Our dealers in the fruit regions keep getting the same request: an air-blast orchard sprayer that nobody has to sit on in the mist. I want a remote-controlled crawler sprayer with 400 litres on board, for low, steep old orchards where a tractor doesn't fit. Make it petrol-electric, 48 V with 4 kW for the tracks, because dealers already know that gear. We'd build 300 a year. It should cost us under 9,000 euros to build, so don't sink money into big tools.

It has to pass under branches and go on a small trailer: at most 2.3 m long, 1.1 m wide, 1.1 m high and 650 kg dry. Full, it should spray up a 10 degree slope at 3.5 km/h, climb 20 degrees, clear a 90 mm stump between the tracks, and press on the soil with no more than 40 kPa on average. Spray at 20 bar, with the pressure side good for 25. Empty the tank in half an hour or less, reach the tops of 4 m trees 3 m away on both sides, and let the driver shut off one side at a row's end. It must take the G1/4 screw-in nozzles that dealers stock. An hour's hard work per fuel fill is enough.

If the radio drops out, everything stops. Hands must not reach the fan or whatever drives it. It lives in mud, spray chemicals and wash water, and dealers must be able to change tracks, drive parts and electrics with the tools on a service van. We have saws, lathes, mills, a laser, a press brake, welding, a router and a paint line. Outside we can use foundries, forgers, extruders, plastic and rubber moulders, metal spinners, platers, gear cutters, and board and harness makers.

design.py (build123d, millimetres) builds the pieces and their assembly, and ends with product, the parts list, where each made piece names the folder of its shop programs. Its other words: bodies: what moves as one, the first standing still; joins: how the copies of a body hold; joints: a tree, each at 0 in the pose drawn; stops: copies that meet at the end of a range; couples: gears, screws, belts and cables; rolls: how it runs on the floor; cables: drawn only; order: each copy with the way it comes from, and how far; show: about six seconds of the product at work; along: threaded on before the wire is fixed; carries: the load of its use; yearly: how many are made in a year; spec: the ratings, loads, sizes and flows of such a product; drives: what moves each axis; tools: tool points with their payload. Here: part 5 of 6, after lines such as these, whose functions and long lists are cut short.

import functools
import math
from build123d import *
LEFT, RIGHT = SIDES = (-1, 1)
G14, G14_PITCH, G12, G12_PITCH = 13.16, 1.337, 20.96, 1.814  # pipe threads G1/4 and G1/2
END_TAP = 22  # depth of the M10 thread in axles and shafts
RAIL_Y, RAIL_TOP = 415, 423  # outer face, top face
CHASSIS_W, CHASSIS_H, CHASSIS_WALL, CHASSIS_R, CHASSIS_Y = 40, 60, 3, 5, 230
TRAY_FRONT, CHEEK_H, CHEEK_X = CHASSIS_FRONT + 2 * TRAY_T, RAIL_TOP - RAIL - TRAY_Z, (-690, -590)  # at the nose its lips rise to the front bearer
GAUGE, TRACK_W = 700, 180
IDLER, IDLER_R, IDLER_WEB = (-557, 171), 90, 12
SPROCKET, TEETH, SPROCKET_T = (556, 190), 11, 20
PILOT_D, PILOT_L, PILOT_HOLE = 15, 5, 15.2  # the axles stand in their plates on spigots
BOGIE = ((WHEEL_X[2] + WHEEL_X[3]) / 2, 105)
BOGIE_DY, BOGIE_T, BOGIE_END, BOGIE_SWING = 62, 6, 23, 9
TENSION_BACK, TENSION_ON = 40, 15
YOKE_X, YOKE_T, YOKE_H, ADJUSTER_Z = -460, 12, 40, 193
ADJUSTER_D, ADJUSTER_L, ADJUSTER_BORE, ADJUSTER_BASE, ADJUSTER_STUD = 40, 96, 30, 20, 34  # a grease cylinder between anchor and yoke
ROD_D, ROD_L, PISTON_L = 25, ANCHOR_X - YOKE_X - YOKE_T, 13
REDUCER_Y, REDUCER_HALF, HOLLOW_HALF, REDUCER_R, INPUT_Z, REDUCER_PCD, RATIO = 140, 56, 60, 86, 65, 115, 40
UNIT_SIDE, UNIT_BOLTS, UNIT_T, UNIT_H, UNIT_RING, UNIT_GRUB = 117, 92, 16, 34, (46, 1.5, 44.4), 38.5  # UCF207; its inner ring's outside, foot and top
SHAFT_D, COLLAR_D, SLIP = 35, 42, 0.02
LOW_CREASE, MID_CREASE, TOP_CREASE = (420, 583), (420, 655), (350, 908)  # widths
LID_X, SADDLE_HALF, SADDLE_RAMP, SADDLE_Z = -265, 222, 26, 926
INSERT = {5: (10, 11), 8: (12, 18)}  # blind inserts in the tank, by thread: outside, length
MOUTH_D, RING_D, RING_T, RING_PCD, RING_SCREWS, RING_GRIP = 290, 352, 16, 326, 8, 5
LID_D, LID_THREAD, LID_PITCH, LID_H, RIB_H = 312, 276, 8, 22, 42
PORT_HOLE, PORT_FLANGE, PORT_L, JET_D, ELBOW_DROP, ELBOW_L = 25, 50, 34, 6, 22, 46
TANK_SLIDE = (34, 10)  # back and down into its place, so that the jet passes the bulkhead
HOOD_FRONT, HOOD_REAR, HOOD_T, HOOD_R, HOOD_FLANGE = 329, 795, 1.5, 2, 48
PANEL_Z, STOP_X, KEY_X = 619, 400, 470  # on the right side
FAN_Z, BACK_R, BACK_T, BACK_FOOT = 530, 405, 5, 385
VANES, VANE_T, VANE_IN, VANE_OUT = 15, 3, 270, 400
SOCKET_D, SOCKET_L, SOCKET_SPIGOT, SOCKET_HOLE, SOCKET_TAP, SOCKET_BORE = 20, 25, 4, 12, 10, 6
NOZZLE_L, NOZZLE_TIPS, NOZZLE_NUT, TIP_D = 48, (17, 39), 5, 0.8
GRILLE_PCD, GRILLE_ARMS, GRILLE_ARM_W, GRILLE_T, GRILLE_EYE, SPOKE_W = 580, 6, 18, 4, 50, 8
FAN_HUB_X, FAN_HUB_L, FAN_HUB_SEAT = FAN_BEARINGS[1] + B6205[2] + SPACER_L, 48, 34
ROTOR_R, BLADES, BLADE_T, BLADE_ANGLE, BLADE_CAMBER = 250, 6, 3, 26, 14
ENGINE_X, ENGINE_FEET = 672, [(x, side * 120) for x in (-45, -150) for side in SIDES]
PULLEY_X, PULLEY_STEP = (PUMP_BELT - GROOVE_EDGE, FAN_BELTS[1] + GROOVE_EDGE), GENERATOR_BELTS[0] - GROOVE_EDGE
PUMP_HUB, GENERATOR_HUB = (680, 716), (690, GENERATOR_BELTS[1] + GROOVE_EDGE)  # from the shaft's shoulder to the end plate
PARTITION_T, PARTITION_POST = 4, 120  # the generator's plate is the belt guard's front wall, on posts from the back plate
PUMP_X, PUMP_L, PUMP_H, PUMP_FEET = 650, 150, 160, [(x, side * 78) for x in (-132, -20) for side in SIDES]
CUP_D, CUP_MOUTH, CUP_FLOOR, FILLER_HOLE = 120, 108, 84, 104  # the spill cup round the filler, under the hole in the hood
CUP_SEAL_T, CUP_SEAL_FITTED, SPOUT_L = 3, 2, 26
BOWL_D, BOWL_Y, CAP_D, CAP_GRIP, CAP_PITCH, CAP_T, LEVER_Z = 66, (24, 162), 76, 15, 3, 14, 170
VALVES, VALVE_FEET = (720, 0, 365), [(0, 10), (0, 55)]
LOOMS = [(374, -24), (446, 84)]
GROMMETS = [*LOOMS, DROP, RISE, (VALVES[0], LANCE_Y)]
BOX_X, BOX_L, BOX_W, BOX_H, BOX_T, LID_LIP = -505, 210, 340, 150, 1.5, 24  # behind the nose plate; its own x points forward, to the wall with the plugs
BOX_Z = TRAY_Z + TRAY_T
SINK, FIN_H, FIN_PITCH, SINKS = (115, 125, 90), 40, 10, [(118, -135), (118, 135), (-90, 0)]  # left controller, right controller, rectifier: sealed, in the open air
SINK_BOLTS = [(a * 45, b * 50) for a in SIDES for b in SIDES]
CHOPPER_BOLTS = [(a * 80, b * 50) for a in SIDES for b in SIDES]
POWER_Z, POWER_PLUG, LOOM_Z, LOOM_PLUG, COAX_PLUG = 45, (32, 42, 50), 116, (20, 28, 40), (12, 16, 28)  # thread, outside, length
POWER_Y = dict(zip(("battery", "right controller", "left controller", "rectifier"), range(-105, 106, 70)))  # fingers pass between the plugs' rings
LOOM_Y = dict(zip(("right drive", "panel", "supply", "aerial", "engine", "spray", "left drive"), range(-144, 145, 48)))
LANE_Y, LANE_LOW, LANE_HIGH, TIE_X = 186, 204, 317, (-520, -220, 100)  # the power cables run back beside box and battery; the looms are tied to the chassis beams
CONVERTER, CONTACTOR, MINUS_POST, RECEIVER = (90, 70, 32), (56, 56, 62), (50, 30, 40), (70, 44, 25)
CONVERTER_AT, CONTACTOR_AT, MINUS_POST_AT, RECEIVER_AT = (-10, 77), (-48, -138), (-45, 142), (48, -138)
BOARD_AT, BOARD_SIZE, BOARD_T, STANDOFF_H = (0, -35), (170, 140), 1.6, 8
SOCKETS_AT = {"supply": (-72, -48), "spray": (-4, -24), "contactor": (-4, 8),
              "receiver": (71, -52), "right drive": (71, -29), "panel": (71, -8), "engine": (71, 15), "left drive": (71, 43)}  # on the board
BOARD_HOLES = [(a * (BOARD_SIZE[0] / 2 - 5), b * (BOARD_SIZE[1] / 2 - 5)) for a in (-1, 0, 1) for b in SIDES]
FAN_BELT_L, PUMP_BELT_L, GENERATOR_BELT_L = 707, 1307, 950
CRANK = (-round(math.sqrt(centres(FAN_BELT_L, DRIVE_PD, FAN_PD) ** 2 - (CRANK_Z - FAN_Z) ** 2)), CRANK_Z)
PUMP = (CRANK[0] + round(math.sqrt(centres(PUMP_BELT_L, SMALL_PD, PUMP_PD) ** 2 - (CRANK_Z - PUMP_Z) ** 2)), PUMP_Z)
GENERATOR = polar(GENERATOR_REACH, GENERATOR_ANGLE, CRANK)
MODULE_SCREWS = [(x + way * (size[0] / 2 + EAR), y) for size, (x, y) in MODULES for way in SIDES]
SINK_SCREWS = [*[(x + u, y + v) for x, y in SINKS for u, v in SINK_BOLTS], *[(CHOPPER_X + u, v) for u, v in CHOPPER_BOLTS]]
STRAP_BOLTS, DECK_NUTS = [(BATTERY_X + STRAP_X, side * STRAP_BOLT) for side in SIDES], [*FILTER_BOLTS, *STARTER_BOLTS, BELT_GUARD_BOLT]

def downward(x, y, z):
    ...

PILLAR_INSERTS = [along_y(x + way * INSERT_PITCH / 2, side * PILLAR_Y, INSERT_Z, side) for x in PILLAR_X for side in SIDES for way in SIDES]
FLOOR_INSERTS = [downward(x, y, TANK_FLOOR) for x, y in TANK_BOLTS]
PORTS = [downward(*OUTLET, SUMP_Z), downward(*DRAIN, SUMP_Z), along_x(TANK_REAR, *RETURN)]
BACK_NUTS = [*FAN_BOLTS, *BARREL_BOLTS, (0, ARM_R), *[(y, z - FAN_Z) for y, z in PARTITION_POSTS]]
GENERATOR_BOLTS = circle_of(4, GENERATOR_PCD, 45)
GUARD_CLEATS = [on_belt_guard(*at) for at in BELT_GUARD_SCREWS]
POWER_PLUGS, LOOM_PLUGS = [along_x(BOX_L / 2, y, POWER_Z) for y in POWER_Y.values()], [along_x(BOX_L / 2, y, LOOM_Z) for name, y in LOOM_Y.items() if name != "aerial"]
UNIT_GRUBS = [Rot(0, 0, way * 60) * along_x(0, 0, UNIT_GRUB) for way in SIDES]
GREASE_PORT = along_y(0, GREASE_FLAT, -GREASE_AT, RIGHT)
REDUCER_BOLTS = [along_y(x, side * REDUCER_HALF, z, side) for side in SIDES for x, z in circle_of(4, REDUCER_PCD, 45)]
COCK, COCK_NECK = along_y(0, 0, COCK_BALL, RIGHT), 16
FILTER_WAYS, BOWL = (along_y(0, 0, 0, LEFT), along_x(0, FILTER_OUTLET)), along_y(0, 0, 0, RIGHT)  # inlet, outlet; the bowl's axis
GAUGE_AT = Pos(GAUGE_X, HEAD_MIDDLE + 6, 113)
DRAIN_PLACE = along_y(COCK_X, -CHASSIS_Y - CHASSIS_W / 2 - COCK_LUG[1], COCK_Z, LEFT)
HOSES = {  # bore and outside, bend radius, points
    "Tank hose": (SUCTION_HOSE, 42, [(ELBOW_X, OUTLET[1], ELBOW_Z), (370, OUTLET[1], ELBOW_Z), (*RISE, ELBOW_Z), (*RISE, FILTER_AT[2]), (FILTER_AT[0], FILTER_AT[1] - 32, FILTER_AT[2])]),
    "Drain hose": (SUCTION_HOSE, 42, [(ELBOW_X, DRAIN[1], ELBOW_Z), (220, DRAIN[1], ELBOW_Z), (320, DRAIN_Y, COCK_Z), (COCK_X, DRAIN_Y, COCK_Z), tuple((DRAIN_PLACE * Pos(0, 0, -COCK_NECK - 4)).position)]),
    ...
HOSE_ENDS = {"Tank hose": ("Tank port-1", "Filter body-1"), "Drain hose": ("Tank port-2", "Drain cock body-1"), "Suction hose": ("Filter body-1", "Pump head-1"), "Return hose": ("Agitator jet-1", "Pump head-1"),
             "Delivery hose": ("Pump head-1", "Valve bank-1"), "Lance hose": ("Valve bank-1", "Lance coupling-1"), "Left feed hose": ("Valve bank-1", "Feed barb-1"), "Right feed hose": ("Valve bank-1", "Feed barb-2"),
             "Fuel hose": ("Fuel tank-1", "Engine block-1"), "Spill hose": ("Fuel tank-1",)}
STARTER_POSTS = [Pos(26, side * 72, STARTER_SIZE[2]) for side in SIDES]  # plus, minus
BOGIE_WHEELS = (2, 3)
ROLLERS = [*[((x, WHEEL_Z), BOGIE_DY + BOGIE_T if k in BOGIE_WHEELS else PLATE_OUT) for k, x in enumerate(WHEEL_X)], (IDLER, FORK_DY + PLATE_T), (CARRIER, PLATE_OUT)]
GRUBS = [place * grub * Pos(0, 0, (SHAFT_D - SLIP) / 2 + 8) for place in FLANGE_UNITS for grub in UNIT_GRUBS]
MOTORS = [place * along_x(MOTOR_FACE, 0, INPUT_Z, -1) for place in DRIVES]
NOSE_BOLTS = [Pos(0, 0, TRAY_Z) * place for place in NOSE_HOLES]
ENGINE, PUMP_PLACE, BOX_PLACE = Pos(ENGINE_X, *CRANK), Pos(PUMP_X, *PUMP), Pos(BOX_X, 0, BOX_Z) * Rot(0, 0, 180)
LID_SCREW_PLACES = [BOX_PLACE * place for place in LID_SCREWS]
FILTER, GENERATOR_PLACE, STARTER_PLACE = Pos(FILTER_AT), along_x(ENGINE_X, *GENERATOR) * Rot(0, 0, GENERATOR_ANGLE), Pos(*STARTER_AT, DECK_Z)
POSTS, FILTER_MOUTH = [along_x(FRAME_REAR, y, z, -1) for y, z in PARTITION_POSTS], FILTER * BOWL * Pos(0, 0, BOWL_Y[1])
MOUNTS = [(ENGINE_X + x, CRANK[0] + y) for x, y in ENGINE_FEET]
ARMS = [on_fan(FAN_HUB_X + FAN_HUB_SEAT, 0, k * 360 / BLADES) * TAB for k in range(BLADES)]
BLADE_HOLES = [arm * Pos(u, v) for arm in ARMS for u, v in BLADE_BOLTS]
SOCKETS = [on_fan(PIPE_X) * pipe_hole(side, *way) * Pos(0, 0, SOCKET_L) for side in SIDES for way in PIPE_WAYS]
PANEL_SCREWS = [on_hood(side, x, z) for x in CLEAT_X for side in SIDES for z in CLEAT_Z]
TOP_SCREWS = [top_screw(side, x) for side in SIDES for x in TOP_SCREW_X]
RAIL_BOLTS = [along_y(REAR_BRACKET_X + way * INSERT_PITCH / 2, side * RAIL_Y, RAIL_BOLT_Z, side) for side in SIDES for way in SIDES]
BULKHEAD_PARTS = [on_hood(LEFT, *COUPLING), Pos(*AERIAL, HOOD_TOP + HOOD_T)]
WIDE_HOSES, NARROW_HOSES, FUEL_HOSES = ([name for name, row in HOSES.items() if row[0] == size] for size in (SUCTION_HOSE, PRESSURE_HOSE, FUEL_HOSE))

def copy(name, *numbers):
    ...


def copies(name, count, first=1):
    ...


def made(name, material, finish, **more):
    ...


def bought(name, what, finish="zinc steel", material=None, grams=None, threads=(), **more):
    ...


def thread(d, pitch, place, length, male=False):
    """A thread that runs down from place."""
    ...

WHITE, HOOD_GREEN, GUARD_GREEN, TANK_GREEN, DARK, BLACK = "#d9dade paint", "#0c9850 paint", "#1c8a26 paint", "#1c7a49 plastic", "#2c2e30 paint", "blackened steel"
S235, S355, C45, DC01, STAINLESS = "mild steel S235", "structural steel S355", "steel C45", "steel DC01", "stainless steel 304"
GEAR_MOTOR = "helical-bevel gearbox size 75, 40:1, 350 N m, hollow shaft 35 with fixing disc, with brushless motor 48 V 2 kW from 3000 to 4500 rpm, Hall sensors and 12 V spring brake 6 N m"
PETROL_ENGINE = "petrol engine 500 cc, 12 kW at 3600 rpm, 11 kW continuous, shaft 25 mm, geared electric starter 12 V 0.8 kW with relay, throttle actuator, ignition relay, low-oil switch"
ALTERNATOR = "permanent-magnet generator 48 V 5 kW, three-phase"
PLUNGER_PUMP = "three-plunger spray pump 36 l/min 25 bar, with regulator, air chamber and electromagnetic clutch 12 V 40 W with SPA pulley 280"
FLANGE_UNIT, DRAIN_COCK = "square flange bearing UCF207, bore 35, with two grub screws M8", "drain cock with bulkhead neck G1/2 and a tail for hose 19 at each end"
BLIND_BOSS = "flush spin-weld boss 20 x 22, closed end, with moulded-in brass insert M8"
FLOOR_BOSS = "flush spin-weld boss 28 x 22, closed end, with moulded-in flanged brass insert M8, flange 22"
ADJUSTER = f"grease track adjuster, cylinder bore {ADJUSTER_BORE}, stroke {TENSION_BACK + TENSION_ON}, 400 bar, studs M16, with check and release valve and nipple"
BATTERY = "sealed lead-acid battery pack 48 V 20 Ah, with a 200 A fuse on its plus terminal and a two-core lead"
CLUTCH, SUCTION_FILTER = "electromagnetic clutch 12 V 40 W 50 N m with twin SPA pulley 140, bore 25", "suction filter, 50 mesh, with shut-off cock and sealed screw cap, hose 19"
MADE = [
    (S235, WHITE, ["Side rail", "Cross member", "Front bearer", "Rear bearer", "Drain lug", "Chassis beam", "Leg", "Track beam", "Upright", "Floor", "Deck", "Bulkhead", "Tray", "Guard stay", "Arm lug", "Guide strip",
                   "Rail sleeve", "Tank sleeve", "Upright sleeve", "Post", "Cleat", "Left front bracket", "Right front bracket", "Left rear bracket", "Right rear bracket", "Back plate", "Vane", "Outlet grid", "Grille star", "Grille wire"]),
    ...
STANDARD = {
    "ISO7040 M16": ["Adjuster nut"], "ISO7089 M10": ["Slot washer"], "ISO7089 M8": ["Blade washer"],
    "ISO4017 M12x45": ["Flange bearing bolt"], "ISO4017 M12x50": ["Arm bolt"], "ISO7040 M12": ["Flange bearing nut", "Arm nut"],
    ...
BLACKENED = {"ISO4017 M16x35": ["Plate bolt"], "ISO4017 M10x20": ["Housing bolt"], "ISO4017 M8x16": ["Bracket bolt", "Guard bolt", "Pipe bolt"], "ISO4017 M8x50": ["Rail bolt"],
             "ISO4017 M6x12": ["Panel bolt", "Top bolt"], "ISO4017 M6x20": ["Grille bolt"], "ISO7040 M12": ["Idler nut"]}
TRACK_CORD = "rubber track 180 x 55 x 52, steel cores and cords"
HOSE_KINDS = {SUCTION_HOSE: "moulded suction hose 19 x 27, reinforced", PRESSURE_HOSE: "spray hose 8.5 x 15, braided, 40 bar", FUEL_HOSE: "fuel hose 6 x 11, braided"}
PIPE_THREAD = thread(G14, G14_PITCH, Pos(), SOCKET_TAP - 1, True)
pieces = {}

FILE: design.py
for entry in [
    *[made(name, material, finish) for material, finish, names in MADE for name in names],
    *[bought(name, what) for what, names in STANDARD.items() for name in names],
    *[bought(name, what, BLACK) for what, names in BLACKENED.items() for name in names],
    bought("Valve bolt", "ISO4017 M6x16", "stainless steel", "stainless steel A2"),
    bought("Ring screw", "ISO7045 M5x12", "stainless steel", "stainless steel A2"),
    bought("Track", TRACK_CORD, "black rubber", "rubber", 27000, flexible=True),
    bought("Adjuster barrel", ADJUSTER, "zinc steel", "steel", 620, [thread(16, 2, downward(0, 0, 0), ADJUSTER_STUD, True), thread(10, 1, GREASE_PORT, 9)]),
    bought("Adjuster rod", ADJUSTER, "chrome", "hard-chromed steel", 350, [thread(16, 2, Pos(0, 0, -ROD_L), YOKE_T - 1, True)]),
    bought("Grease valve", ADJUSTER, "zinc steel", "steel", 75, [thread(10, 1, Pos(), 6, True)]),
    bought("Rail plug", "tube end plug or cap, plug for tube 35 x 35 x 1-2.5", "black plastic", "polyethylene", 6),
    bought("Wheel circlip", "bore circlip DIN 472 47 x 1.75, groove 49.5 x 1.85", BLACK, "spring steel", 6.5, flexible=True),
    bought("Shaft circlip", "bore circlip DIN 472 52 x 2, groove 55 x 2.15", BLACK, "spring steel", 8.5, flexible=True),
    bought("Bogie bush", "flanged composite bush 20 x 23 x 11.5, flange 30", "bronze", "bronze and PTFE on steel", 12),
    *[bought(f"{kind} bearing {name} ring", f"sealed ball bearing {what}", "bright steel", "bearing steel 100Cr6", weight)
      for kind, what, grams in (("Wheel", "6204-2RS C3, 20 x 47 x 14", (36, 70)), ("Shaft", "6205-2RS C3, 25 x 52 x 15", (46, 84))) for name, weight in zip(("inner", "outer"), grams)],
    bought("Wheel seal", "rotary shaft seal 20 x 47 x 7, type AS with dust lip, nbr", "black rubber", "rubber NBR", 16),
    bought("Axle bolt", "hex flange bolt M10 x 20, class 8.8, zinc plated, DIN 6921", "zinc steel", "steel, class 8.8", 27, [thread(10, 1.5, Pos(), 20, True)]),
    bought("Idler bolt", "hexagon bolt ISO 4014 M12 x 130, class 8.8", BLACK, "steel, class 8.8", 128, [thread(12, 1.75, Pos(0, 0, -94), 36, True)]),
    bought("Flange bearing housing", FLANGE_UNIT, "green paint", "cast iron", 1284),
    bought("Flange bearing inner ring", FLANGE_UNIT, "bright steel", "bearing steel 100Cr6", 216, [thread(8, 1.25, place * Pos(0, 0, UNIT_RING[0] / 2), (UNIT_RING[0] - SHAFT_D) / 2) for place in UNIT_GRUBS]),
    bought("Arm bush", "silent block 12 x 30 x 24, steel sleeves", BLACK, "steel", 55),
    bought("Partition post", "hexagon spacer M10 x 120, 17 across flats, male and female", "zinc steel", "steel", 230, [thread(10, 1.5, Pos(), 14, True), thread(10, 1.5, Pos(0, 0, PARTITION_POST), 20)]),
    bought("Plate washer", "large washer ISO 7093 M16, 17 x 50 x 3", "zinc steel", "steel", 41),
    bought("Tank washer", "heavy washer DIN 7349 M8, 8.4 x 21 x 4", "zinc steel", "steel", 9),
    bought("Drive key", "parallel key DIN6885 A 10 x 8 x 80, steel C45", "bright steel", C45, 49),
    bought("Key", "parallel key DIN6885 A 8 x 7 x 32, steel C45", "bright steel", C45, 13),
    bought("Grease nipple", "cone-headed lubricator M6 x 1", BLACK, "steel", 3, [thread(6, 1, Pos(), 6, True)]),
    bought("Weld nut", "weld nut DIN 929 M10", WHITE, "mild steel", 10, [thread(10, 1.5, Pos(0, 0, 8), 8)]),
    bought("Pipe nut", "weld nut DIN 929 M8", WHITE, "mild steel", 6, [thread(8, 1.25, Pos(0, 0, 6.5), 6.5)]),
    bought("Reducer case", GEAR_MOTOR, "aluminium", "aluminium and steel", 7400, [thread(8, 1.25, place, 16) for place in REDUCER_BOLTS]),
    bought("Reducer wheel", GEAR_MOTOR, "steel", "hardened steel", 3100),
    bought("Motor stator", GEAR_MOTOR, "black paint", "aluminium, steel and copper", 7800),
    bought("Motor rotor", GEAR_MOTOR, "steel", "steel", 4200),
    bought("Motor brake", GEAR_MOTOR, "grey paint", "steel", 2000),
    bought("Engine block", PETROL_ENGINE, "black paint", "cast aluminium", 20400),
    bought("Starter motor", PETROL_ENGINE, "black paint", "steel and copper", 2100),
    bought("Crankshaft", PETROL_ENGINE, "steel", "forged steel", 8600, [thread(10, 1.5, Pos(0, 0, PULLEY_X[1] - 2 - ENGINE_X), END_TAP)]),
    bought("Engine cowl", PETROL_ENGINE, "#8e1c22 paint", "pressed steel", 1400),
    bought("Air cleaner", PETROL_ENGINE, "black plastic", "PP", 800),
    bought("Silencer", PETROL_ENGINE, "black paint", "pressed steel", 3200),
    *[bought(name, PETROL_ENGINE, "zinc steel", "steel", grams) for name, grams in (("Silencer guard stud", 4), ("Rocker cover screw", 4), ("Silencer clamp", 10))],
    bought("Generator stator", ALTERNATOR, "black paint", "aluminium, steel and copper", 9000, [thread(10, 1.5, Pos(u, v), 20) for u, v in GENERATOR_BOLTS]),
    bought("Generator rotor", ALTERNATOR, "steel", "steel", 4500, [thread(10, 1.5, Pos(0, 0, GENERATOR_HUB[1] - 2 - ENGINE_X), END_TAP)]),
    bought("Generator pulley", "V-belt pulley SPA 100, two grooves, bore 25, keyway", BLACK, "cast iron", 1550),
    bought("Pump pulley", PLUNGER_PUMP, BLACK, "cast iron and steel", 4200),
    bought("Pump clutch coil", PLUNGER_PUMP, "zinc steel", "steel and copper", 800),
    bought("Pump case", PLUNGER_PUMP, "grey paint", "cast iron", 6000),
    bought("Pump head", PLUNGER_PUMP, "brass", "brass", 4200, [thread(G14, G14_PITCH, GAUGE_AT, 14)]),
    bought("Pump crank", PLUNGER_PUMP, "steel", "steel", 1800, [thread(10, 1.5, Pos(0, 0, PUMP_HUB[1] - 2 - PUMP_X), END_TAP)]),
    bought("Pressure gauge", "glycerine-filled gauge, 63 mm dial, 40 bar, G1/4", "black paint", "brass and steel", 130, [thread(G14, G14_PITCH, Pos(), 11, True)]),
    bought("Clutch pulley", CLUTCH, BLACK, "steel", 2600),
    bought("Clutch coil", CLUTCH, "zinc steel", "steel and copper", 1000),
    *[bought(name, f"cogged V-belt XPA, 12.7 x 10, datum length {length}", "black rubber", "rubber", round(0.11 * length), flexible=True)
      for name, length in (("Fan belt", FAN_BELT_L), ("Pump belt", PUMP_BELT_L), ("Generator belt", GENERATOR_BELT_L))],
    bought("Fuel tank", "steel fuel tank 5.5 l with cap, tap and drained spill cup", "#8e1c22 paint", "steel", 1850),
    bought("Cup seal", f"self-adhesive sealing ring {CUP_MOUTH} x {CUP_D} x {CUP_SEAL_T}, closed-cell NBR foam", "black", "foam", 2),
    bought("Filter body", SUCTION_FILTER, "black plastic", "PP", 480, [thread(BOWL_D, CAP_PITCH, BOWL * Pos(0, 0, BOWL_Y[1]), CAP_GRIP, True)]),
    bought("Filter cock", SUCTION_FILTER, "yellow plastic", "PP", 70),
    bought("Filter cap", SUCTION_FILTER, "black plastic", "PP", 120, [thread(BOWL_D, CAP_PITCH, Pos(), CAP_GRIP)]),
    bought("Valve bank", "two-section solenoid spray valve 12 V 2 x 10 W, 25 bar, shut at rest, with lance outlet and pressure switch 3 bar", "brass", "brass", 1700, [thread(6, 1, Pos(x, y, RAIL_TOP - VALVES[2]), 14) for x, y in VALVE_FEET]),
    bought("Nozzle", f"twin spray nozzle G1/4, ceramic hollow-cone tips {TIP_D} mm, 80 degrees, 0.63 l/min each at 20 bar", "brass", "brass", 115, [thread(G14, G14_PITCH, Pos(0, 0, 8), SOCKET_TAP + 6, True)]),
    bought("Nozzle nut", "sealing lock nut G1/4 with FKM ring, for adjustable fittings", "brass", "brass", 6, [thread(G14, G14_PITCH, Pos(0, 0, NOZZLE_NUT), NOZZLE_NUT)]),
    bought("Feed barb", "hose barb fitting G1/4, hose 8.5 mm, straight, with sealing washer", "brass", "brass", 24, [PIPE_THREAD]),
    bought("Lance coupling", "self-sealing quick coupling with swivel elbow, bulkhead M16 x 1.5, hose 8.5", BLACK, "plated brass", 150, [thread(16, 1.5, Pos(), 10, True)]),
    *[bought(name, HOSE_KINDS[size], "black rubber", "rubber NBR", flexible=True) for name, (size, _, _) in HOSES.items()],
    bought("Wide hose clip", "worm-drive hose clip 20-32", "stainless steel", STAINLESS, 10),
    bought("Narrow hose clip", "worm-drive hose clip 10-16", "stainless steel", STAINLESS, 7),
    bought("Fuel hose clip", "worm-drive hose clip 8-12", "stainless steel", STAINLESS, 6),
    bought("Tank port", "spin-weld tank elbow, hose 19", "black plastic", "HDPE", 24),
    bought("Agitator jet", f"spin-weld agitator nozzle {JET_D} mm, hose 19", "black plastic", "HDPE", 22),
    bought("Drain cock body", DRAIN_COCK, "black plastic", "PP", 90, [thread(G12, G12_PITCH, Pos(), COCK_NECK, True)]),
    bought("Drain cock", DRAIN_COCK, "yellow plastic", "PP", 15),
    bought("Drain nut", "back nut G1/2", "black plastic", "PP", 4, [thread(G12, G12_PITCH, Pos(0, 0, 8), 8)]),
    bought("Floor boss", FLOOR_BOSS, TANK_GREEN, "HDPE", 11),
    bought("Floor insert", FLOOR_BOSS, "brass", "brass", 14, [thread(8, 1.25, Pos(), INSERT[8][1] - 2)]),
    bought("Tank boss", BLIND_BOSS, TANK_GREEN, "HDPE", 5),
    bought("Tank insert", BLIND_BOSS, "brass", "brass", 10, [thread(8, 1.25, Pos(), INSERT[8][1] - 2)]),
    bought("Ring insert", "blind knurled insert M5 for rotomouldings, 10 x 11", "brass", "brass", 5, [thread(5, 0.8, Pos(), INSERT[5][1] - 2)]),
    bought("Lid ring", "screw ring with gaskets, for tank lid 312", "black plastic", "PP", 600, [thread(LID_THREAD, LID_PITCH, Pos(0, 0, RING_T), 26)]),
    bought("Lid", "vented screw lid 312 for sprayer tanks", "black plastic", "PP", 650, [thread(LID_THREAD, LID_PITCH, Pos(), 22, True)]),
    bought("Strainer", "basket strainer 274 x 190", "white plastic", "PP", 330),
    bought("Battery", BATTERY, "black plastic", "ABS", 28000),
    bought("Fuse holder", BATTERY, "black plastic", "PBT", 110),
    bought("Starter battery", "sealed lead-acid starter battery 12 V 18 Ah, 181 x 77 x 167, with a 30 A fuse on its plus terminal for the supply lead", "black plastic", "ABS", 5300),
    bought("Terminal boot", "insulating boot for a battery post 14, with side entry", "black rubber", "rubber NBR", 7),
    bought("Starter clamp bolt", "battery hold-down bolt M6 x 180, hexagon head", "zinc steel", "steel", 41, [thread(6, 1, Pos(0, 0, -140), 40, True)]),
    *[bought(name, f"self-adhesive foam strip 50 x 6, {length} long", "black", "foam", grams) for name, length, grams in (("Battery pad", 280, 12), ("Battery buffer", 12, 1))],
    *[bought(name, f"{what}, sealed IP66 in a finned case", "aluminium", "aluminium", 1500, [thread(6, 1, downward(x, y, 0), 12) for x, y in SINK_BOLTS]) for name, what in (
        ("Motor controller", "brushless motor controller 48 V, 50 A, 80 A peak, with field weakening and enable input"),
        ("Rectifier", "three-phase MOSFET rectifier and regulator 48 V 100 A, float voltage 55 V, with power limit 5 kW and underspeed roll-off"))],
    bought("Brake chopper", "brake chopper for 48 V, cuts in at 57 V, with its 1 ohm resistor, 2 kW and 3.2 kW for 2 min, 60 A fuse, thermal cut-out and a sealed fan that it feeds itself",
           "aluminium", "aluminium", 2900, [thread(6, 1, downward(x, y, 0), 12) for x, y in CHOPPER_BOLTS]),
    bought("Converter", "DC-DC converter 48 V to 13.8 V 30 A, with a 15 A fuse in its input lead", "aluminium", "aluminium", 450),
    bought("Contactor", "DC contactor 48 V 200 A, coil 12 V 6 W", "black plastic", "PBT", 400),
    bought("Minus post", "insulated junction post M8, 250 A", "black plastic", "PBT", 70),
    bought("Receiver", "industrial radio receiver 2.4 GHz, 12 V, coaxial aerial socket, serial output, and two safety relays that open on the transmitter's stop or on loss of signal", "black plastic", "ABS", 70),
    bought("Aerial", "low-profile puck aerial 2.4 GHz, IP67, coaxial socket, bulkhead M16 x 1.5", "#0c9850 plastic", "ABS", 60, [thread(16, 1.5, Pos(), 10, True)]),
    bought("Panel nut", "panel nut M16 x 1.5", "brass", "brass", 9, [thread(16, 1.5, Pos(0, 0, 5), 5)]),
    bought("Stop button", "emergency stop head 22 mm, 40 mm mushroom, twist release", "red plastic", "PA6", 28, [thread(22, 1.5, Pos(), 13, True)]),
    bought("Key switch", "key switch head 22 mm, off, on, start", "chrome", "zinc", 60, [thread(22, 1.5, Pos(), 13, True)]),
    *[bought(name, f"contact block 10 A with fixing ring, for 22 mm heads, {what}", "grey plastic", "PA6", 32, [thread(22, 1.5, Pos(0, 0, 13), 13)])
      for name, what in (("Contact block", "two contacts that close"), ("Stop contacts", "two contacts that are forced open"))],
    *[bought(name, f"{what}, M{size[0]} x 1.5, IP67", finish, material, grams, [thread(size[0], 1.5, Pos(), 10, True)]) for name, what, size, finish, material, grams in (
        ("Power plug", "keyed bulkhead socket and plug, 2 x 120 A", POWER_PLUG, "orange plastic", "PA6", 110),
        ("Loom plug", "bulkhead socket and plug, each keyed its own way, 9 x 10 A", LOOM_PLUG, "black plastic", "PA6", 30),
        ("Aerial plug", "coaxial feed-through and plug TNC, 50 ohm", COAX_PLUG, "chrome", "brass", 25))],
    *[bought(name, f"locknut M{size[0]} x 1.5", "black plastic", "PA6", 3, [thread(size[0], 1.5, Pos(0, 0, height), height)])
      for name, size, height in (("Power plug nut", POWER_PLUG, 6), ("Plug nut", LOOM_PLUG, 6), ("Aerial plug nut", COAX_PLUG, 4))],
    bought("Grommet", "rubber grommet for a 40 mm hole, 40 x 32, 4 mm panel", "black rubber", "rubber", 8, flexible=True),
    bought("Spill grommet", "rubber grommet for a 16 mm hole, 16 x 11, 4 mm panel", "black rubber", "rubber NBR", 2, flexible=True),
    bought("Cable tie", "cable tie 7.6 x 300, nylon, 530 N", "black plastic", "PA6", 4, flexible=True),
]:
    pieces.update(entry)
pieces["Yoke"]["threads"], pieces["Nozzle socket"]["threads"] = [thread(16, 2, Pos(0, 0, YOKE_T), YOKE_T)], [thread(G14, G14_PITCH, Pos(), SOCKET_TAP)]

bodies, joins, joints, stops, couples, drives = {"frame": []}, [], [], [], [], []
ACROSS, ALONG, ABOVE, BELOW, FRONT, REAR = [0, -1, 0], [1, 0, 0], [0, 0, 1], [0, 0, -1], [-1, 0, 0], [1, 0, 0]


def join(how, firsts, seconds):
    """Joins two lists pair by pair; a list of one serves all of the other."""
    count = max(len(firsts), len(seconds))
    joins.extend([a, b, how] for a, b in zip(firsts * (count // len(firsts)), seconds * (count // len(seconds))))


def hinge(name, on, members, at, axis, **more):
    bodies[name] = members
    joints.append({"name": name, "type": "hinge", "on": on, "moves": name, "at": list(at), "axis": axis, **more})


def put(names, way=None, travel=40, **more):
    return {"put": names, **({"from": list(way), "travel": travel} if way else {}), **more}


def group(name, *steps):
    return {"group": name, "steps": list(steps)}


def outward(place):
    return [round(v, 4) for v in Plane(place).z_dir]


def each(names, places, travel, way=1):
    """One step for each copy, along the z of its place."""
    return [put([name], [way * v for v in outward(place)], travel) for name, place in zip(names, places)]


def singly(names, way, travel):
    return [put([name], way, travel) for name in names]


def bearing(kind, n):
    return [f"{kind} bearing inner ring-{n}", f"{kind} bearing outer ring-{n}"]


ROLLER_NAMES = [*[f"wheel {k + 1}" for k in range(5)], "idler", "carrier"]
MEMBERS = ["Front bearer-1", *copies("Cross member", 2), "Rear bearer-1", *copies("Cross member", 4, 3)]  # from the nose
frame_welding, track_fitting, track_closing = [], [], []
for s, (side, hand) in enumerate(zip(SIDES, ("left", "right"))):
    n, out, inward, y = s + 1, [0, side, 0], [0, -side, 0], side * GAUGE / 2
    rollers = [*copies("Road wheel", 5, 5 * s + 1), f"Idler-{n}", f"Carrier roller-{n}"]
    fixed, rocking = copies("Wheel axle", 4, 4 * s + 1), copies("Bogie axle", 3, 3 * s + 1)
    axles = [*fixed[:2], *rocking[:2], fixed[2], f"Idler axle-{n}", fixed[3], rocking[2]]
    seats = [(14 * s + 2 * k + 1, 14 * s + 2 * k + 2) for k in range(7)]  # inner, outer
    bolts = [copies("Axle bolt", 2, 14 * s + 2 * k + 1) for k in range(7)]
    bolts.insert(5, [f"Idler bolt-{n}", f"Idler nut-{n}"])
    bogie_plates, cheeks, bushes, posts, strips = (copies(name, count, count * s + 1) for name, count in (("Bogie plate", 2), ("Fork cheek", 2), ("Bogie bush", 2), ("Post", 3), ("Guide strip", 4)))
    inner, outer, track, sprocket, yoke, barrel, piston = (f"{name}-{n}" for name in ("Inner plate", "Outer plate", "Track", "Sprocket", "Yoke", "Adjuster barrel", "Adjuster rod"))
    keys, grubs, legs = copies("Drive key", 2, 2 * s + 1), copies("Grub screw", 2, 2 * s + 1), copies("Leg", 3, 3 * s + 1)

    def on_axle(k):
        return [axles[k], *bolts[k], *(copy("Wheel bearing inner ring", *seats[k]) if k < 7 else [])]

    hinge(f"{hand} track", "frame", [sprocket, *keys, *grubs, *copies("Sprocket bolt", 4, 4 * s + 1), f"End bolt-{n + 7}", *[f"{name}-{n}" for name in (
        "Sprocket hub", "Sprocket shaft", "Spacer", "Shaft bearing inner ring", "Flange bearing inner ring", "End plate", "End bolt", "Reducer wheel")]], (SPROCKET[0], y, SPROCKET[1]), ACROSS)
    hinge(f"{hand} motor", "frame", [f"Motor rotor-{n}"], MOTORS[s].position, ALONG)
    hinge(f"{hand} bogie", "frame", [*bogie_plates, *on_axle(2), *on_axle(3), *on_axle(7)], (BOGIE[0], y, BOGIE[1]), ACROSS, range=[-BOGIE_SWING, BOGIE_SWING], holds_by="load")
    bodies[f"{hand} fork"] = [*cheeks, yoke, piston, *on_axle(5)]
    joints.append({"name": f"{hand} tension", "type": "slide", "on": "frame", "moves": f"{hand} fork", "at": [IDLER[0], y, IDLER[1]], "axis": ALONG, "range": [-TENSION_ON, TENSION_BACK], "holds_by": [piston, barrel]})
    for k, (name, (at, _)) in enumerate(zip(ROLLER_NAMES, ROLLERS)):
        carrier = f"{hand} bogie" if k in BOGIE_WHEELS else f"{hand} fork" if name == "idler" else "frame"
        hinge(f"{hand} {name}", carrier, [rollers[k], *copy("Wheel bearing outer ring", *seats[k]), *copy("Wheel circlip", *seats[k]), *copy("Wheel seal", *seats[k])], (at[0], y, at[1]), ACROSS)
        couples.append({"follows": f"{hand} {name}", "drive": f"{hand} track", "between": [rollers[k], sprocket], "belt": track})
        join("press", copy("Wheel bearing outer ring", *seats[k]) + copy("Wheel seal", *seats[k]), [rollers[k]])  # the inner rings stand still, and slip on the axle
        track_fitting.append(group(f"{hand} {name}", put([rollers[k]]), put(bearing("Wheel", seats[k][0]), inward, 30), put(copy("Wheel circlip", seats[k][0]), inward, 15),
                                   put([axles[k]], out, 120), put(bearing("Wheel", seats[k][1]), out, 60), put(copy("Wheel circlip", seats[k][1]), out, 40),
                                   *[put(copy("Wheel seal", seat), way, 40) for seat, way in zip(seats[k], (inward, out))]))
    couples.append({"follows": f"{hand} motor", "drive": f"{hand} track", "ratio": RATIO, "between": [f"Motor rotor-{n}", f"Reducer wheel-{n}"], "unit": True})
    stops += [{"joint": f"{hand} bogie", "at": way * BOGIE_SWING, "between": [axle_copy, outer]} for way, axle_copy in zip(SIDES, rocking)]
    stops += [{"joint": f"{hand} tension", "at": TENSION_BACK, "between": [cheeks[0], f"Screw anchor-{n}"]}, {"joint": f"{hand} tension", "at": -TENSION_ON, "between": [piston, barrel]}]
    # 6.4 N m x 40 x 0.92 up to 3000 rpm, and the same 2 kW from there to 4500; a skid turn with a full tank takes about 210 N m
    drives.append({"joint": f"{hand} track", "by": [f"Motor stator-{n}", f"Motor rotor-{n}"], "rated": 234, "peak": 350, "speed": 675, "brake": True})

    # MIG welds
    join("weld", MEMBERS, [f"Side rail-{n}"])
    join("weld", MEMBERS, [f"Chassis beam-{n}"])
    join("weld", legs, [f"Chassis beam-{n}"])
    join("weld", legs, copies("Track beam", 3))
    join("weld", [*copies("Track beam", 3), *posts, *strips[:2], f"Screw anchor-{n}"], [inner])
    join("weld", [f"Screw anchor-{n}", f"Arm lug-{n}", f"Guard stay-{n}", f"Upright-{n}"], [posts[0], "Track beam-3", f"Side rail-{n}", "Deck-1"])
    join("weld", strips[2:], [outer])
    join("weld", cheeks, [yoke])
    join("press", [*bushes, f"Rail plug-{n}", f"Arm bush-{n}"], [inner, outer, f"Side rail-{n}", f"Torque arm-{n}"])
    join("press", bearing("Shaft", n)[1:], [f"Bearing housing-{n}"])  # the end plate clamps the inner ring, so that the outer plate comes off by hand
    frame_welding += [
        put([f"Arm lug-{n}"], REAR), group(f"{hand} inner plate", put([inner]), put(posts, out, 20), put(strips[:2], out), put([f"Screw anchor-{n}"], out, 120)), put([f"@{hand} inner plate"], out, 400)]
    track_fitting += [
        put([bushes[0]], inward, 20),
        put([f"Flange bearing housing-{n}", f"Flange bearing inner ring-{n}"], inward, 30), put(copies("Flange bearing bolt", 4, 4 * s + 1), out, 50), put(copies("Flange bearing nut", 4, 4 * s + 1), inward, 30),
        group(f"{hand} drive shaft", put([f"Sprocket shaft-{n}"]), put(keys[1:], REAR, 10), put([f"Sprocket hub-{n}"], out, 125), put([sprocket], out, 80), put(copies("Sprocket bolt", 4, 4 * s + 1), out), put([f"Spacer-{n}"], out)),
        put([f"@{hand} drive shaft"], out, 400), put(keys[:1], REAR, 10), *each(grubs, GRUBS[2 * s:], 12),  # tightened once the outer bearing has placed the shaft
        group(f"{hand} gear motor", put([f"{name}-{n}" for name in ("Reducer case", "Reducer wheel", "Motor stator", "Motor rotor", "Motor brake")]),
              put([f"Torque arm-{n}"], out), put([f"Arm bush-{n}"], out), put(copies("Reducer bolt", 4, 4 * s + 1), out, 25)),
        put([f"@{hand} gear motor"], path=[[0, -side * 125, 0], [600, 0, 0]]), put([f"End bolt-{n + 7}"], inward, 40), put([f"Arm bolt-{n}"], inward, 55), put([f"Arm nut-{n}"], out, 20),
        *[put([f"@{hand} {ROLLER_NAMES[k]}"], out, 150) for k in (0, 1, 2, 3, 6)], put([f"@{hand} {ROLLER_NAMES[4]}"], path=[[0, side * (PILOT_L + 1), 0], [0, 0, -150]]),
        put([axles[7]], out, 150), put([bogie_plates[0]], inward, 20), *singly([bolts[k][0] for k in (0, 1, 2, 3, 4, 6, 7)], inward, 30),
        group(f"{hand} fork", put([yoke]), put([cheeks[0]], inward), put([cheeks[1]], out), put([barrel, piston, f"Grease valve-{n}"], REAR, 20),
              put([f"@{hand} idler"], FRONT, 200), put([bolts[5][0]], inward, 135), put([bolts[5][1]], out, 30)),
        put([f"@{hand} fork"], FRONT, 300), put([f"Adjuster nut-{n}"], REAR, 40)]
    track_closing += [
        put([track], in_place="wound"),  # endless, and levered over the wheels while the idler is drawn back
        group(f"{hand} outer plate", put([outer]), put(strips[2:], inward), put([bushes[1]], out, 20), put([f"Bearing housing-{n}"], inward), put(copies("Housing bolt", 4, 4 * s + 1), out, 25),
              put([f"Grease nipple-{n}"], out, 10), put([f"Shaft bearing outer ring-{n}", f"Shaft bearing inner ring-{n}"], inward), put([f"Shaft circlip-{n}"], inward, 20)),
        put([f"@{hand} outer plate"], out, 100), put(copies("Plate washer", 3, 3 * s + 1), out, 10), put(copies("Plate bolt", 3, 3 * s + 1), out), put([bogie_plates[1]], out, 20),
        put([bolts[k][1] for k in (0, 1, 2, 3, 4, 6, 7)], out, 30), put([f"End plate-{n}"], out, 15), put([f"End bolt-{n}"], out, 30)]

hinge("engine", "frame", ["Crankshaft-1", "Engine pulley-1", "End plate-5", "End bolt-5"], (ENGINE_X, *CRANK), ALONG)
hinge("fan", "frame", ["Fan shaft-1", "Fan hub-1", "Spider-1", "Clutch pulley-1", *copies("Spider bolt", 3), *copies("Blade", BLADES), *copies("Blade bolt", 2 * BLADES), *copies("Blade washer", 2 * BLADES),
                       *copies("Blade nut", 2 * BLADES), *copies("Key", 2), *[f"{name}-{k}" for name in ("Spacer", "Shaft bearing inner ring", "End plate", "End bolt") for k in (3, 4)]], (FAN_HUB_X, 0, FAN_Z), ALONG)
hinge("pump", "frame", ["Pump crank-1", "Pump pulley-1", "End plate-6", "End bolt-6"], (PUMP_X, *PUMP), ALONG)
hinge("generator", "frame", ["Generator rotor-1", "Generator pulley-1", "End plate-7", "End bolt-7"], (ENGINE_X, *GENERATOR), ALONG)
hinge("shut-off", "frame", ["Filter cock-1"], FILTER.position, ABOVE, range=[0, 90], holds_by=["Filter cock-1", "Filter body-1"])
hinge("drain", "frame", ["Drain cock-1"], (DRAIN_PLACE * COCK).position, BELOW, range=[0, 90], holds_by=["Drain cock-1", "Drain cock body-1"])
bodies["lid"], bodies["filter cap"] = ["Lid-1"], ["Filter cap-1"]
joints.append({"name": "filter cap", "type": "screw", "on": "frame", "moves": "filter cap", "at": list(FILTER_MOUTH.position), "axis": [0, 1, 0], "pitch": CAP_PITCH, "range": [0, 360 * CAP_GRIP / CAP_PITCH], "comes_out": True})
joints.append({"name": "lid", "type": "screw", "on": "frame", "moves": "lid", "at": [LID_X, 0, SADDLE_Z], "axis": ABOVE, "pitch": LID_PITCH, "range": [0, 1080], "comes_out": True})
couples += [{"follows": name, "drive": "engine", "between": [pulley, "Engine pulley-1"], "belt": belt}
            for name, pulley, belt in (("fan", "Clutch pulley-1", "Fan belt-1"), ("pump", "Pump pulley-1", "Pump belt-1"), ("generator", "Generator pulley-1", "Generator belt-1"))]
drives.append({"joint": "engine", "by": ["Engine block-1", "Crankshaft-1"], "rated": 29, "peak": 35, "speed": 21600, "brake": False})

join("weld", copies("Rail sleeve", 4) + copies("Tank sleeve", 4), [*copy("Side rail", 1, 1, 2, 2), *copy("Front bearer", 1, 1), *copy("Rear bearer", 1, 1)])
join("weld", copies("Upright sleeve", 4), copy("Upright", 1, 1, 2, 2))
join("weld", ["Floor-1"], MEMBERS[:5])
join("weld", ["Deck-1"], MEMBERS[4:])
join("weld", ["Bulkhead-1", "Drain lug-1"], ["Deck-1", "Chassis beam-1"])
join("weld", ["Tray-1"], ["Front bearer-1", *copies("Track beam", 2)])
join("weld", copies("Cleat", 4), ["Bulkhead-1"])
join("weld", copies("Cleat", len(GUARD_CLEATS), 9), ["Generator plate-1"])
join("weld", copies("Weld nut", 4, len(BACK_NUTS) + 1), ["Deck-1"])
join("weld", copies("Box end", 2), ["Control box-1"])
join("weld", [*copies("Cleat", 4, 5), *copies("Weld nut", len(BACK_NUTS)), "Cone-1", *copies("Vane", VANES), *copies("Outlet grid", VANES)], ["Back plate-1"])
join("weld", [*copies("Vane", VANES), *copies("Outlet grid", VANES), *copies("Pipe nut", 6), "Shroud lip-1"], ["Shroud-1"])
join("weld", copies("Grille wire", 2), ["Grille star-1"])  # resistance welds at the crossings
join("weld", [*copies("Tank port", 2), "Agitator jet-1", *copies("Tank boss", len(PILLAR_INSERTS)), *copies("Floor boss", len(FLOOR_INSERTS))], ["Tank-1"])  # spin welds
join("press", copies("Ring insert", RING_SCREWS), ["Tank-1"])  # set hot, above the liquid and under the ring's gasket
join("press", copies("Hood nut", 4), ["Left hood side-1"] * 2 + ["Right hood side-1"] * 2)
join("press", copies("Cleat nut", 11), copies("Cleat", 11))
join("press", copies("Deck nut", len(DECK_NUTS)), ["Deck-1"])
join("press", copies("Nose nut", len(NOSE_BOLTS)), ["Tray-1"])
join("press", copies("Terminal boot", 2), ["Starter battery-1"])
join("press", copies("Strap nut", 2), ["Battery strap-1"])
join("press", copies("Fuel tank stud", 4), ["Bulkhead-1"])
join("press", [*copies("Standoff", len(BOARD_HOLES)), *copies("Module nut", len(MODULE_SCREWS)), *copies("Box nut", 4)], ["Control box-1"])
join("press", copies("Lid nut", 4), copy("Box end", 1, 1, 2, 2))
join("press", copy("Shaft bearing inner ring", 3, 4), ["Fan shaft-1"])  # the outer rings stand still, and slip in the housing
join("glue", ["Lid gasket-1", "Cup seal-1"], ["Box lid-1", "Fuel tank-1"])
join("tie", copies("Cable tie", 2 * len(TIE_X)), [f"Chassis beam-{n}" for n in (1, 2) for _ in TIE_X])
join("glue", ["Battery pad-1", *copies("Battery buffer", 4)], ["Battery strap-1"])
join("rests", ["Strainer-1"], ["Lid ring-1"])
HOSE_CLIPS = {name: copies(clip, len(HOSE_ENDS[name]), 2 * k + 1) for clip, names in (("Wide hose clip", WIDE_HOSES), ("Narrow hose clip", NARROW_HOSES), ("Fuel hose clip", FUEL_HOSES)) for k, name in enumerate(names)}
for name, ends in HOSE_ENDS.items():
    join("press", list(ends), [f"{name}-1"])
    join("clamp", HOSE_CLIPS[name], [f"{name}-1"])

pipe_building, guard_fitting = [], []
for s, (side, hand) in enumerate(zip(SIDES, ("Left", "Right"))):
    pipe, sockets, lugs, caps, out, inward = f"{hand} nozzle pipe-1", copies("Nozzle socket", 7, 7 * s + 1), copies("Pipe lug", 3, 3 * s + 1), copies("Pipe cap", 2, 2 * s + 1), [0, side, 0], [0, -side, 0]
    join("weld", [*sockets, *lugs, *caps], [pipe])  # TIG
    pipe_building += [group(f"{hand} pipe", put([pipe]), put(caps, inward, 10), *each(sockets, SOCKETS[7 * s:], 10), put(lugs, REAR, 10), *each(copies("Nozzle nut", 6, 6 * s + 1), SOCKETS[7 * s:], 10),
                            *each([*copies("Nozzle", 6, 6 * s + 1), f"Feed barb-{s + 1}"], SOCKETS[7 * s:], 15)),
                      put([f"@{hand} pipe"], REAR, 260)]
    guard_fitting += [put([f"{hand} guard-1"], out, 120), put([f"{hand} front bracket-1", f"{hand} rear bracket-1"], out, 80),
                      put([*copies("Guard bolt", 5, 5 * s + 1), *copies("Rail bolt", 2, 2 * s + 1), *copies("Bracket bolt", 2, 2 * s + 1), *copies("Pillar bolt", 2, 2 * s + 1)], out, 55),
                      *singly(copies("Guard nut", 5, 5 * s + 1), inward, 14), put(copies("Rail nut", 2, 2 * s + 1), path=[[0, -side * 14, 0], [0, 0, -50], [-1600, 0, 0]])]


def from_above(name, at, lift, aside):
    """Down behind the bulkhead, and along the deck."""
    return put([name], path=[[0, 0, lift], [410 - at[0], aside, 0], [0, 0, 600]])


def hose_fitting(*names):
    return [step for name in names for step in (put([f"{name}-1"], in_place="threaded"), put(HOSE_CLIPS[name], along=f"{name}-1"))]


# Bolts in tapped holes, those in the shafts' ends above all, are set with thread locker.
order = [
    *[group(f"cleat {k}", put([f"Cleat-{k}"]), *each([f"Cleat nut-{k}"], [place], 10, -1)) for k, place in enumerate(PANEL_SCREWS + GUARD_CLEATS, 1)],
    group("deck", put(["Deck-1"]), put([*copies("Deck nut", len(DECK_NUTS)), *copies("Weld nut", 4, len(BACK_NUTS) + 1)], BELOW, 10)),
    group("bulkhead", put(["Bulkhead-1"]), put(copies("Fuel tank stud", 4), FRONT, 20)),
    put(["Side rail-1"]), put(MEMBERS, [0, 1, 0]), put(["Side rail-2"], [0, 1, 0]), *each(copies("Rail sleeve", 4) + copies("Tank sleeve", 4), RAIL_BOLTS + FLOOR_INSERTS, 40),
    put(copies("Chassis beam", 2), BELOW), put(copies("Guard stay", 2), BELOW, 60), put(["Drain lug-1"], BELOW, 60),
    group("tray", put(["Tray-1"]), put(copies("Nose nut", len(NOSE_BOLTS)), REAR, 10)),
    put(copies("Leg", 6), BELOW), put(copies("Track beam", 3), BELOW), put(["@tray"], FRONT, 1000), *frame_welding,
    put(["Floor-1"], ABOVE), put(["@deck"], ABOVE), put(["@bulkhead"], ABOVE), put(copies("Upright", 2), ABOVE), *singly([f"@cleat {k}" for k in range(1, 5)], REAR, 40),
    put(copies("Upright sleeve", 4), REAR), put(copies("Rail plug", 2), FRONT, 20),
    *track_fitting,

    put([*copies("Motor controller", 2), "Brake chopper-1"], FRONT, 1000), put(["Rectifier-1"], FRONT, 800), put(copies("Controller bolt", len(SINK_SCREWS)), BELOW, 20),
    group("control box", put(["Control box-1"]), put(copies("Box nut", 4), ABOVE, 160), put([*copies("Standoff", len(BOARD_HOLES)), *copies("Module nut", len(MODULE_SCREWS))], BELOW, 15),
          put(copies("Box end", 2), ABOVE, 160), *each(copies("Lid nut", 4), LID_SCREW_PLACES, 10, -1),
          put(["Converter-1", "Contactor-1", "Minus post-1", "Receiver-1", "Control board-1"], ABOVE, 160),
          put([*copies("Module screw", len(MODULE_SCREWS)), *copies("Board screw", len(BOARD_HOLES))], ABOVE, 160),
          put([*copies("Power plug", len(POWER_PLUGS)), *copies("Loom plug", len(LOOM_PLUGS)), "Aerial plug-1"], FRONT, 15),
          put([*copies("Power plug nut", len(POWER_PLUGS)), *copies("Plug nut", len(LOOM_PLUGS)), "Aerial plug nut-1"], REAR, 10),
          group("box lid", put(["Box lid-1"]), put(["Lid gasket-1"], BELOW)), put(["@box lid"], ABOVE), *each(copies("Lid screw", 4), LID_SCREW_PLACES, 12)),
    group("strap", put(["Battery strap-1"]), put(copies("Strap nut", 2), ABOVE, 10), put(["Battery pad-1", *copies("Battery buffer", 4)], BELOW, 200)),
    group("battery", put(["Battery-1", "Fuse holder-1"]), put(["@strap"], ABOVE, 200)), put(["@battery"], FRONT, 600), put(copies("Strap bolt", 2), BELOW, 20),
    put(["@control box"], path=[[0, 0, 4], [-400, 0, 0]]), put(copies("Box bolt", 4), BELOW, 20), put(copies("Cable tie", 2 * len(TIE_X)), in_place="tied"),
    put(["Nose plate-1"], FRONT, 60), put(copies("Nose bolt", len(NOSE_BOLTS)), FRONT, 20),
    put([*copies("Grommet", len(GROMMETS)), "Spill grommet-1"], ABOVE, 10), put(["Valve bank-1"], BELOW, 350), put(copies("Valve bolt", 2), ABOVE, 20),
    # The blades' bolts take 20 N m, and the rotor is balanced on a mandrel to G6.3, with screws in the spider's holes
    group("rotor", put(["Spider-1"]), *[put([blade], [round(v, 4) for v in Plane(arm).x_dir], 100) for blade, arm in zip(copies("Blade", BLADES), ARMS)],
          *each(copies("Blade bolt", 2 * BLADES), BLADE_HOLES, 28), *each(copies("Blade washer", 2 * BLADES), BLADE_HOLES, 20, -1), *each(copies("Blade nut", 2 * BLADES), BLADE_HOLES, 20, -1),
          put(["Fan hub-1"], FRONT, 60), put(copies("Spider bolt", 3), REAR, 20)),
    group("grille", put(["Grille star-1"]), put(copies("Grille wire", 2), FRONT, 10)),
    group("fan", put(["Back plate-1"]), put(copies("Weld nut", len(BACK_NUTS)), REAR, 10), *singly([f"@cleat {k}" for k in range(5, 9)], FRONT, 40), put(["Cone-1"], REAR), put(copies("Vane", VANES), REAR), put(copies("Outlet grid", VANES), REAR),
          group("shroud", put(["Shroud-1"]), put(copies("Pipe nut", 6), FRONT, 10)), put(["@shroud"], REAR, 100), put(["Shroud lip-1"], REAR, 120),
          group("fan spindle", put(["Fan housing-1"]), put(bearing("Shaft", 3), FRONT, 30), put(["Shaft circlip-3"], FRONT, 15), put(["Fan shaft-1"], REAR, 240),
                put(bearing("Shaft", 4), REAR, 100), put(["Spacer-3"], REAR, 80), put(["Spacer-4"], FRONT, 80), put(copies("Key", 2), [0, 1, 0], 10)),
          put(["@fan spindle"], FRONT, 240), put(copies("Fan housing bolt", 4), FRONT, 30), put(["Clutch pulley-1", "Clutch coil-1"], FRONT, 80), put(["Clutch arm bolt-1", "End plate-4"], FRONT, 45), put(["End bolt-4"], FRONT, 30),
          put(["@rotor"], REAR, 120), put(["End plate-3"], REAR, 50), put(["End bolt-3"], REAR, 70),
          *pipe_building, put(copies("Pipe bolt", 6), REAR, 20),
          put(["@grille"], REAR, 20), *singly(copies("Grille bolt", GRILLE_ARMS), FRONT, 25), put(copies("Grille nut", GRILLE_ARMS), REAR, 25)),
    put(["@fan"], REAR, 120), put(copies("Fan bolt", 4), FRONT, 55),
    group("pump", put(["Pump case-1", "Pump head-1", "Pump crank-1", "Pump clutch coil-1", "Pump pulley-1"]), put(["Pressure gauge-1"], ABOVE, 15), put(["End plate-6"], REAR, 10), put(["End bolt-6"], REAR, 30)),
    put(["@pump"], ABOVE, 560), put(copies("Slot washer", 4, 5), ABOVE, 500), put(copies("Pump bolt", 4), ABOVE, 500),
    put(["Filter body-1", "Filter cock-1"], path=[[0, 0, 2], [-20, 0, 0], [0, 0, 500]]), put(copies("Filter bolt", 2), ABOVE, 500),
    put(copies("Engine spacer", 4), ABOVE),
    group("engine", put(["Engine block-1", "Crankshaft-1", "Engine cowl-1", "Air cleaner-1", "Starter motor-1", "Silencer-1", *copies("Silencer guard stud", 3), *copies("Rocker cover screw", 2), *copies("Silencer clamp", 2)]),
          put(["Engine pulley-1"], REAR, 90), put(["End plate-5"], REAR, 10), put(["End bolt-5"], REAR, 30)),
    put(["@engine"], ABOVE, 500),
    *[put([name], path=[[0, 0, -110], [0, -250, 0] if y < -CHASSIS_Y else [0, 0, -250]]) for kind in ("Slot washer", "Engine bolt") for name, (_, y) in zip(copies(kind, 4), MOUNTS)],
    *singly(copy("Engine nut", 1, 3), ABOVE, 16), *[from_above(nut, at, 16, 30) for nut, at in zip(copy("Engine nut", 2, 4), MOUNTS[1::2])],
    *track_closing,
    put(copies("Partition post", len(POSTS)), FRONT, 16),
    group("generator", put(["Generator plate-1"]), *singly([f"@cleat {k}" for k in (9, 10, 11)], REAR, 40), put(["Generator stator-1", "Generator rotor-1"], FRONT, 60), put(copies("Slot washer", 4, 9), REAR, 10),
          put(copies("Generator bolt", 4), REAR, 30), put(["Generator pulley-1"], REAR, 60), put(["End plate-7"], REAR, 10), put(["End bolt-7"], REAR, 30)),
    put(["@generator"], ABOVE, 500), put(copies("Partition bolt", len(POSTS)), FRONT, 22),
    put([*copies("Fan belt", 2), "Pump belt-1", *copies("Generator belt", 2)], in_place="wound"),  # endless, and laid on while their slots are slackened
    put(["Belt guard-1"], ABOVE, 500), *each(copies("Belt guard bolt", 4), [*GUARD_CLEATS, Pos()], 15),
    put(["Starter battery-1"], ABOVE, 500), put(["Starter clamp-1"], ABOVE, 400), put(copies("Starter clamp bolt", 2), ABOVE, 500), put(copies("Terminal boot", 2), ABOVE, 20),
    put(["Fuel tank-1"], path=[[14, 0, 0], [0, 0, 240]]), put(copies("Fuel tank nut", 4), REAR, 12), put(["Cup seal-1"], ABOVE, 10),
    group("tank", put(["Tank-1"]), *[put([f"{kind} boss-{k}", f"{kind} insert-{k}"], outward(place), 25) for kind, places in (("Tank", PILLAR_INSERTS), ("Floor", FLOOR_INSERTS)) for k, place in enumerate(places, 1)],
          put(copies("Ring insert", RING_SCREWS), ABOVE, 15), *each([*copies("Tank port", 2), "Agitator jet-1"], PORTS, 35),
          put(["Lid ring-1"], ABOVE), put(copies("Ring screw", RING_SCREWS), ABOVE, 20), put(["Strainer-1"], ABOVE, 230), put(["Lid-1"], ABOVE, 30)),
    put(["@tank"], path=[[-TANK_SLIDE[0], 0, TANK_SLIDE[1]], [0, 0, 560]]), put(copies("Tank washer", 4), BELOW, 350), put(copies("Tank bolt", 4), BELOW, 350),
    put(["Drain cock body-1", "Drain cock-1"], ACROSS, 60), put(["Drain nut-1"], [0, 1, 0], 50),
    *hose_fitting(*[name for name in HOSES if name != "Lance hose"]),
    group("left hood side", put(["Left hood side-1"]), *each(copies("Hood nut", 2), TOP_SCREWS, 10, -1), *each(["Lance coupling-1"], BULKHEAD_PARTS, 45), *each(["Panel nut-1"], BULKHEAD_PARTS, 45, -1)),
    group("right hood side", put(["Right hood side-1"]), *each(copies("Hood nut", 2, 3), TOP_SCREWS[2:], 10, -1), put(["Stop button-1", "Key switch-1"], [0, 1, 0], 20), put(["Stop contacts-1", "Contact block-1"], ACROSS, 20)),
    put(["@left hood side"], ACROSS, 150), put(["@right hood side"], [0, 1, 0], 150), *each(copies("Panel bolt", 8), PANEL_SCREWS, 15), *hose_fitting("Lance hose"),
    put(["Filter cap-1"], [0, 1, 0], 160),
    group("hood top", put(["Hood top-1"]), put(["Aerial-1"], ABOVE, 15), put(["Panel nut-2"], BELOW, 15)), put(["@hood top"], ABOVE), *each(copies("Top bolt", 4), TOP_SCREWS, 15),
    *guard_fitting,
]

BACK, UPWARD, DOWN, TO_LEFT, TO_RIGHT = REAR, ABOVE, BELOW, ACROSS, [0, 1, 0]


def cable(d, finish, *stations):
    """Each station is a point and the way that the cable runs there."""
    return {"d": d, "finish": f"{finish} rubber", "through": [["frame", [round(v, 1) for v in point], way] for point, way in stations]}


def run(d, finish, *corners):
    """A cable through corners, each rounded to three diameters."""
    corners = [Vector(corner) for corner in corners]
    ways = [(b - a).normalized() for a, b in zip(corners, corners[1:])]
    stations = [(corners[0], ways[0])]
    for corner, before, after in zip(corners[1:], ways, ways[1:]):
        half = math.radians(before.get_angle(after)) / 2
        reach, rise = 3 * d * math.tan(half), 3 * d / math.cos(half) - 3 * d
        if reach > 1:
            stations += [(corner - before * reach, before), (corner + (after - before).normalized() * rise, (before + after).normalized()), (corner + after * reach, after)]
    return cable(d, finish, *[(point, [round(v, 3) for v in way]) for point, way in (*stations, (corners[-1], ways[-1]))])


def lead(d, finish, *corners):
    """The same in the box's own frame."""
    return run(d, finish, *[(BOX_PLACE * Pos(corner)).position for corner in corners])


def top_of(size, at, dx=0, dy=0):
    return at[0] + dx, at[1] + dy, BOX_T + size[2]


def socket(name):
    x, y = SOCKETS_AT[name]
    return BOARD_AT[0] + x, BOARD_AT[1] + y, STANDOFF_H + BOARD_T + 7


def link(d, finish, start, end, high):
    """It arches from one terminal to another."""
    return lead(d, finish, start, (*start[:2], high), (*end[:2], high), end)


def feed(d, finish, stud, name, *corners):
    """From a lug on a stud to a power plug, whose upper pole is the plus."""
    pole = POWER_Y[name], POWER_Z + (7 if finish == "red" else -7)
    return lead(d, finish, (*stud[:2], stud[2] + d / 2), *corners, (BOX_L / 2 - 12 - 3 * d, *pole), (BOX_L / 2 - 10, *pole))


def turned_back(d, y, z, length, lane):
    """The corners from a plug, which faces the nose, round into a lane (y, z) beside the box."""
    end = BOX_X - BOX_L / 2 - length
    return [(end, -y, z + BOX_Z), (end - 3 * d - 1, -y, z + BOX_Z), (end - 3 * d - 1, *lane)]


def power(d, name, z, *corners):
    return run(d, "orange", *turned_back(d, POWER_Y[name], POWER_Z, POWER_PLUG[2], (math.copysign(LANE_Y, -POWER_Y[name]), z)), *corners)


def loom(d, name, inside, side, z, leaves, *corners):
    """Two cables: through the corners inside to a socket in the box's wall; and from its plug along a chassis beam, which it leaves at an x."""
    y, beam = LOOM_Y[name], side * (CHASSIS_Y - CHASSIS_W / 2 - d / 2)
    nose = turned_back(d, y, LOOM_Z, (COAX_PLUG if name == "aerial" else LOOM_PLUG)[2], (side * (LANE_Y + 8), z))
    return (lead(d, "black", *inside, (BOX_L / 2 - 11 - 3 * d, y, LOOM_Z), (BOX_L / 2 - 10, y, LOOM_Z)),
            run(d, "black", *nose, (CHEEK_X[1] - 20, *nose[-1][1:]), (TIE_X[0] - 30, beam, z), (leaves, beam, z), *corners))


def rising(start, z):
    return [start, (*start[:2], z)]


def through_deck(grommet, dx, dy, low, high):
    return [(LOOMS[grommet][0] + dx, LOOMS[grommet][1] + dy, z) for z in (low, high)]


def behind_panel(x, depth, z=0):
    return x, MID_CREASE[0] - HOOD_T - depth, PANEL_Z + z


def from_boot(k, dy, reach):
    """A lead's way out of the boot on a starter post."""
    return [(STARTER_PLACE * STARTER_POSTS[k] * Pos(dx, dy, 10)).position for dx in (0, reach)]


def on_engine(point, dx=0, dy=0, dz=0):
    return (ENGINE * Pos(point) * Pos(dx, dy, dz)).position


BATTERY_STUD, LOAD_STUD = (functools.partial(top_of, CONTACTOR, CONTACTOR_AT, dx) for dx in (-8, 16))
OIL_LEAD = [((-190, -166, 32), [0.6, 0, -0.8]), ((-164, -186, -60), DOWN), ((-142, -175, -126), [0.9, 0.4, 0]), ((-112, -145, -96), [0, 0.8, 0.6]), ((-108, -80, -78), TO_RIGHT)]  # it hangs behind the third slot
MINUS, ON_CONVERTER = functools.partial(top_of, MINUS_POST, MINUS_POST_AT), functools.partial(top_of, CONVERTER, CONVERTER_AT)
SINK_TOP, SINK_FACE, STUD_Z = BOX_Z + SINK[2], SINKS[0][0] - SINK[0] / 2, BOX_Z + 30
DRIVE_NAMES, (RECTIFIER_X, _) = [(LEFT, "left"), (RIGHT, "right")], SINKS[2]
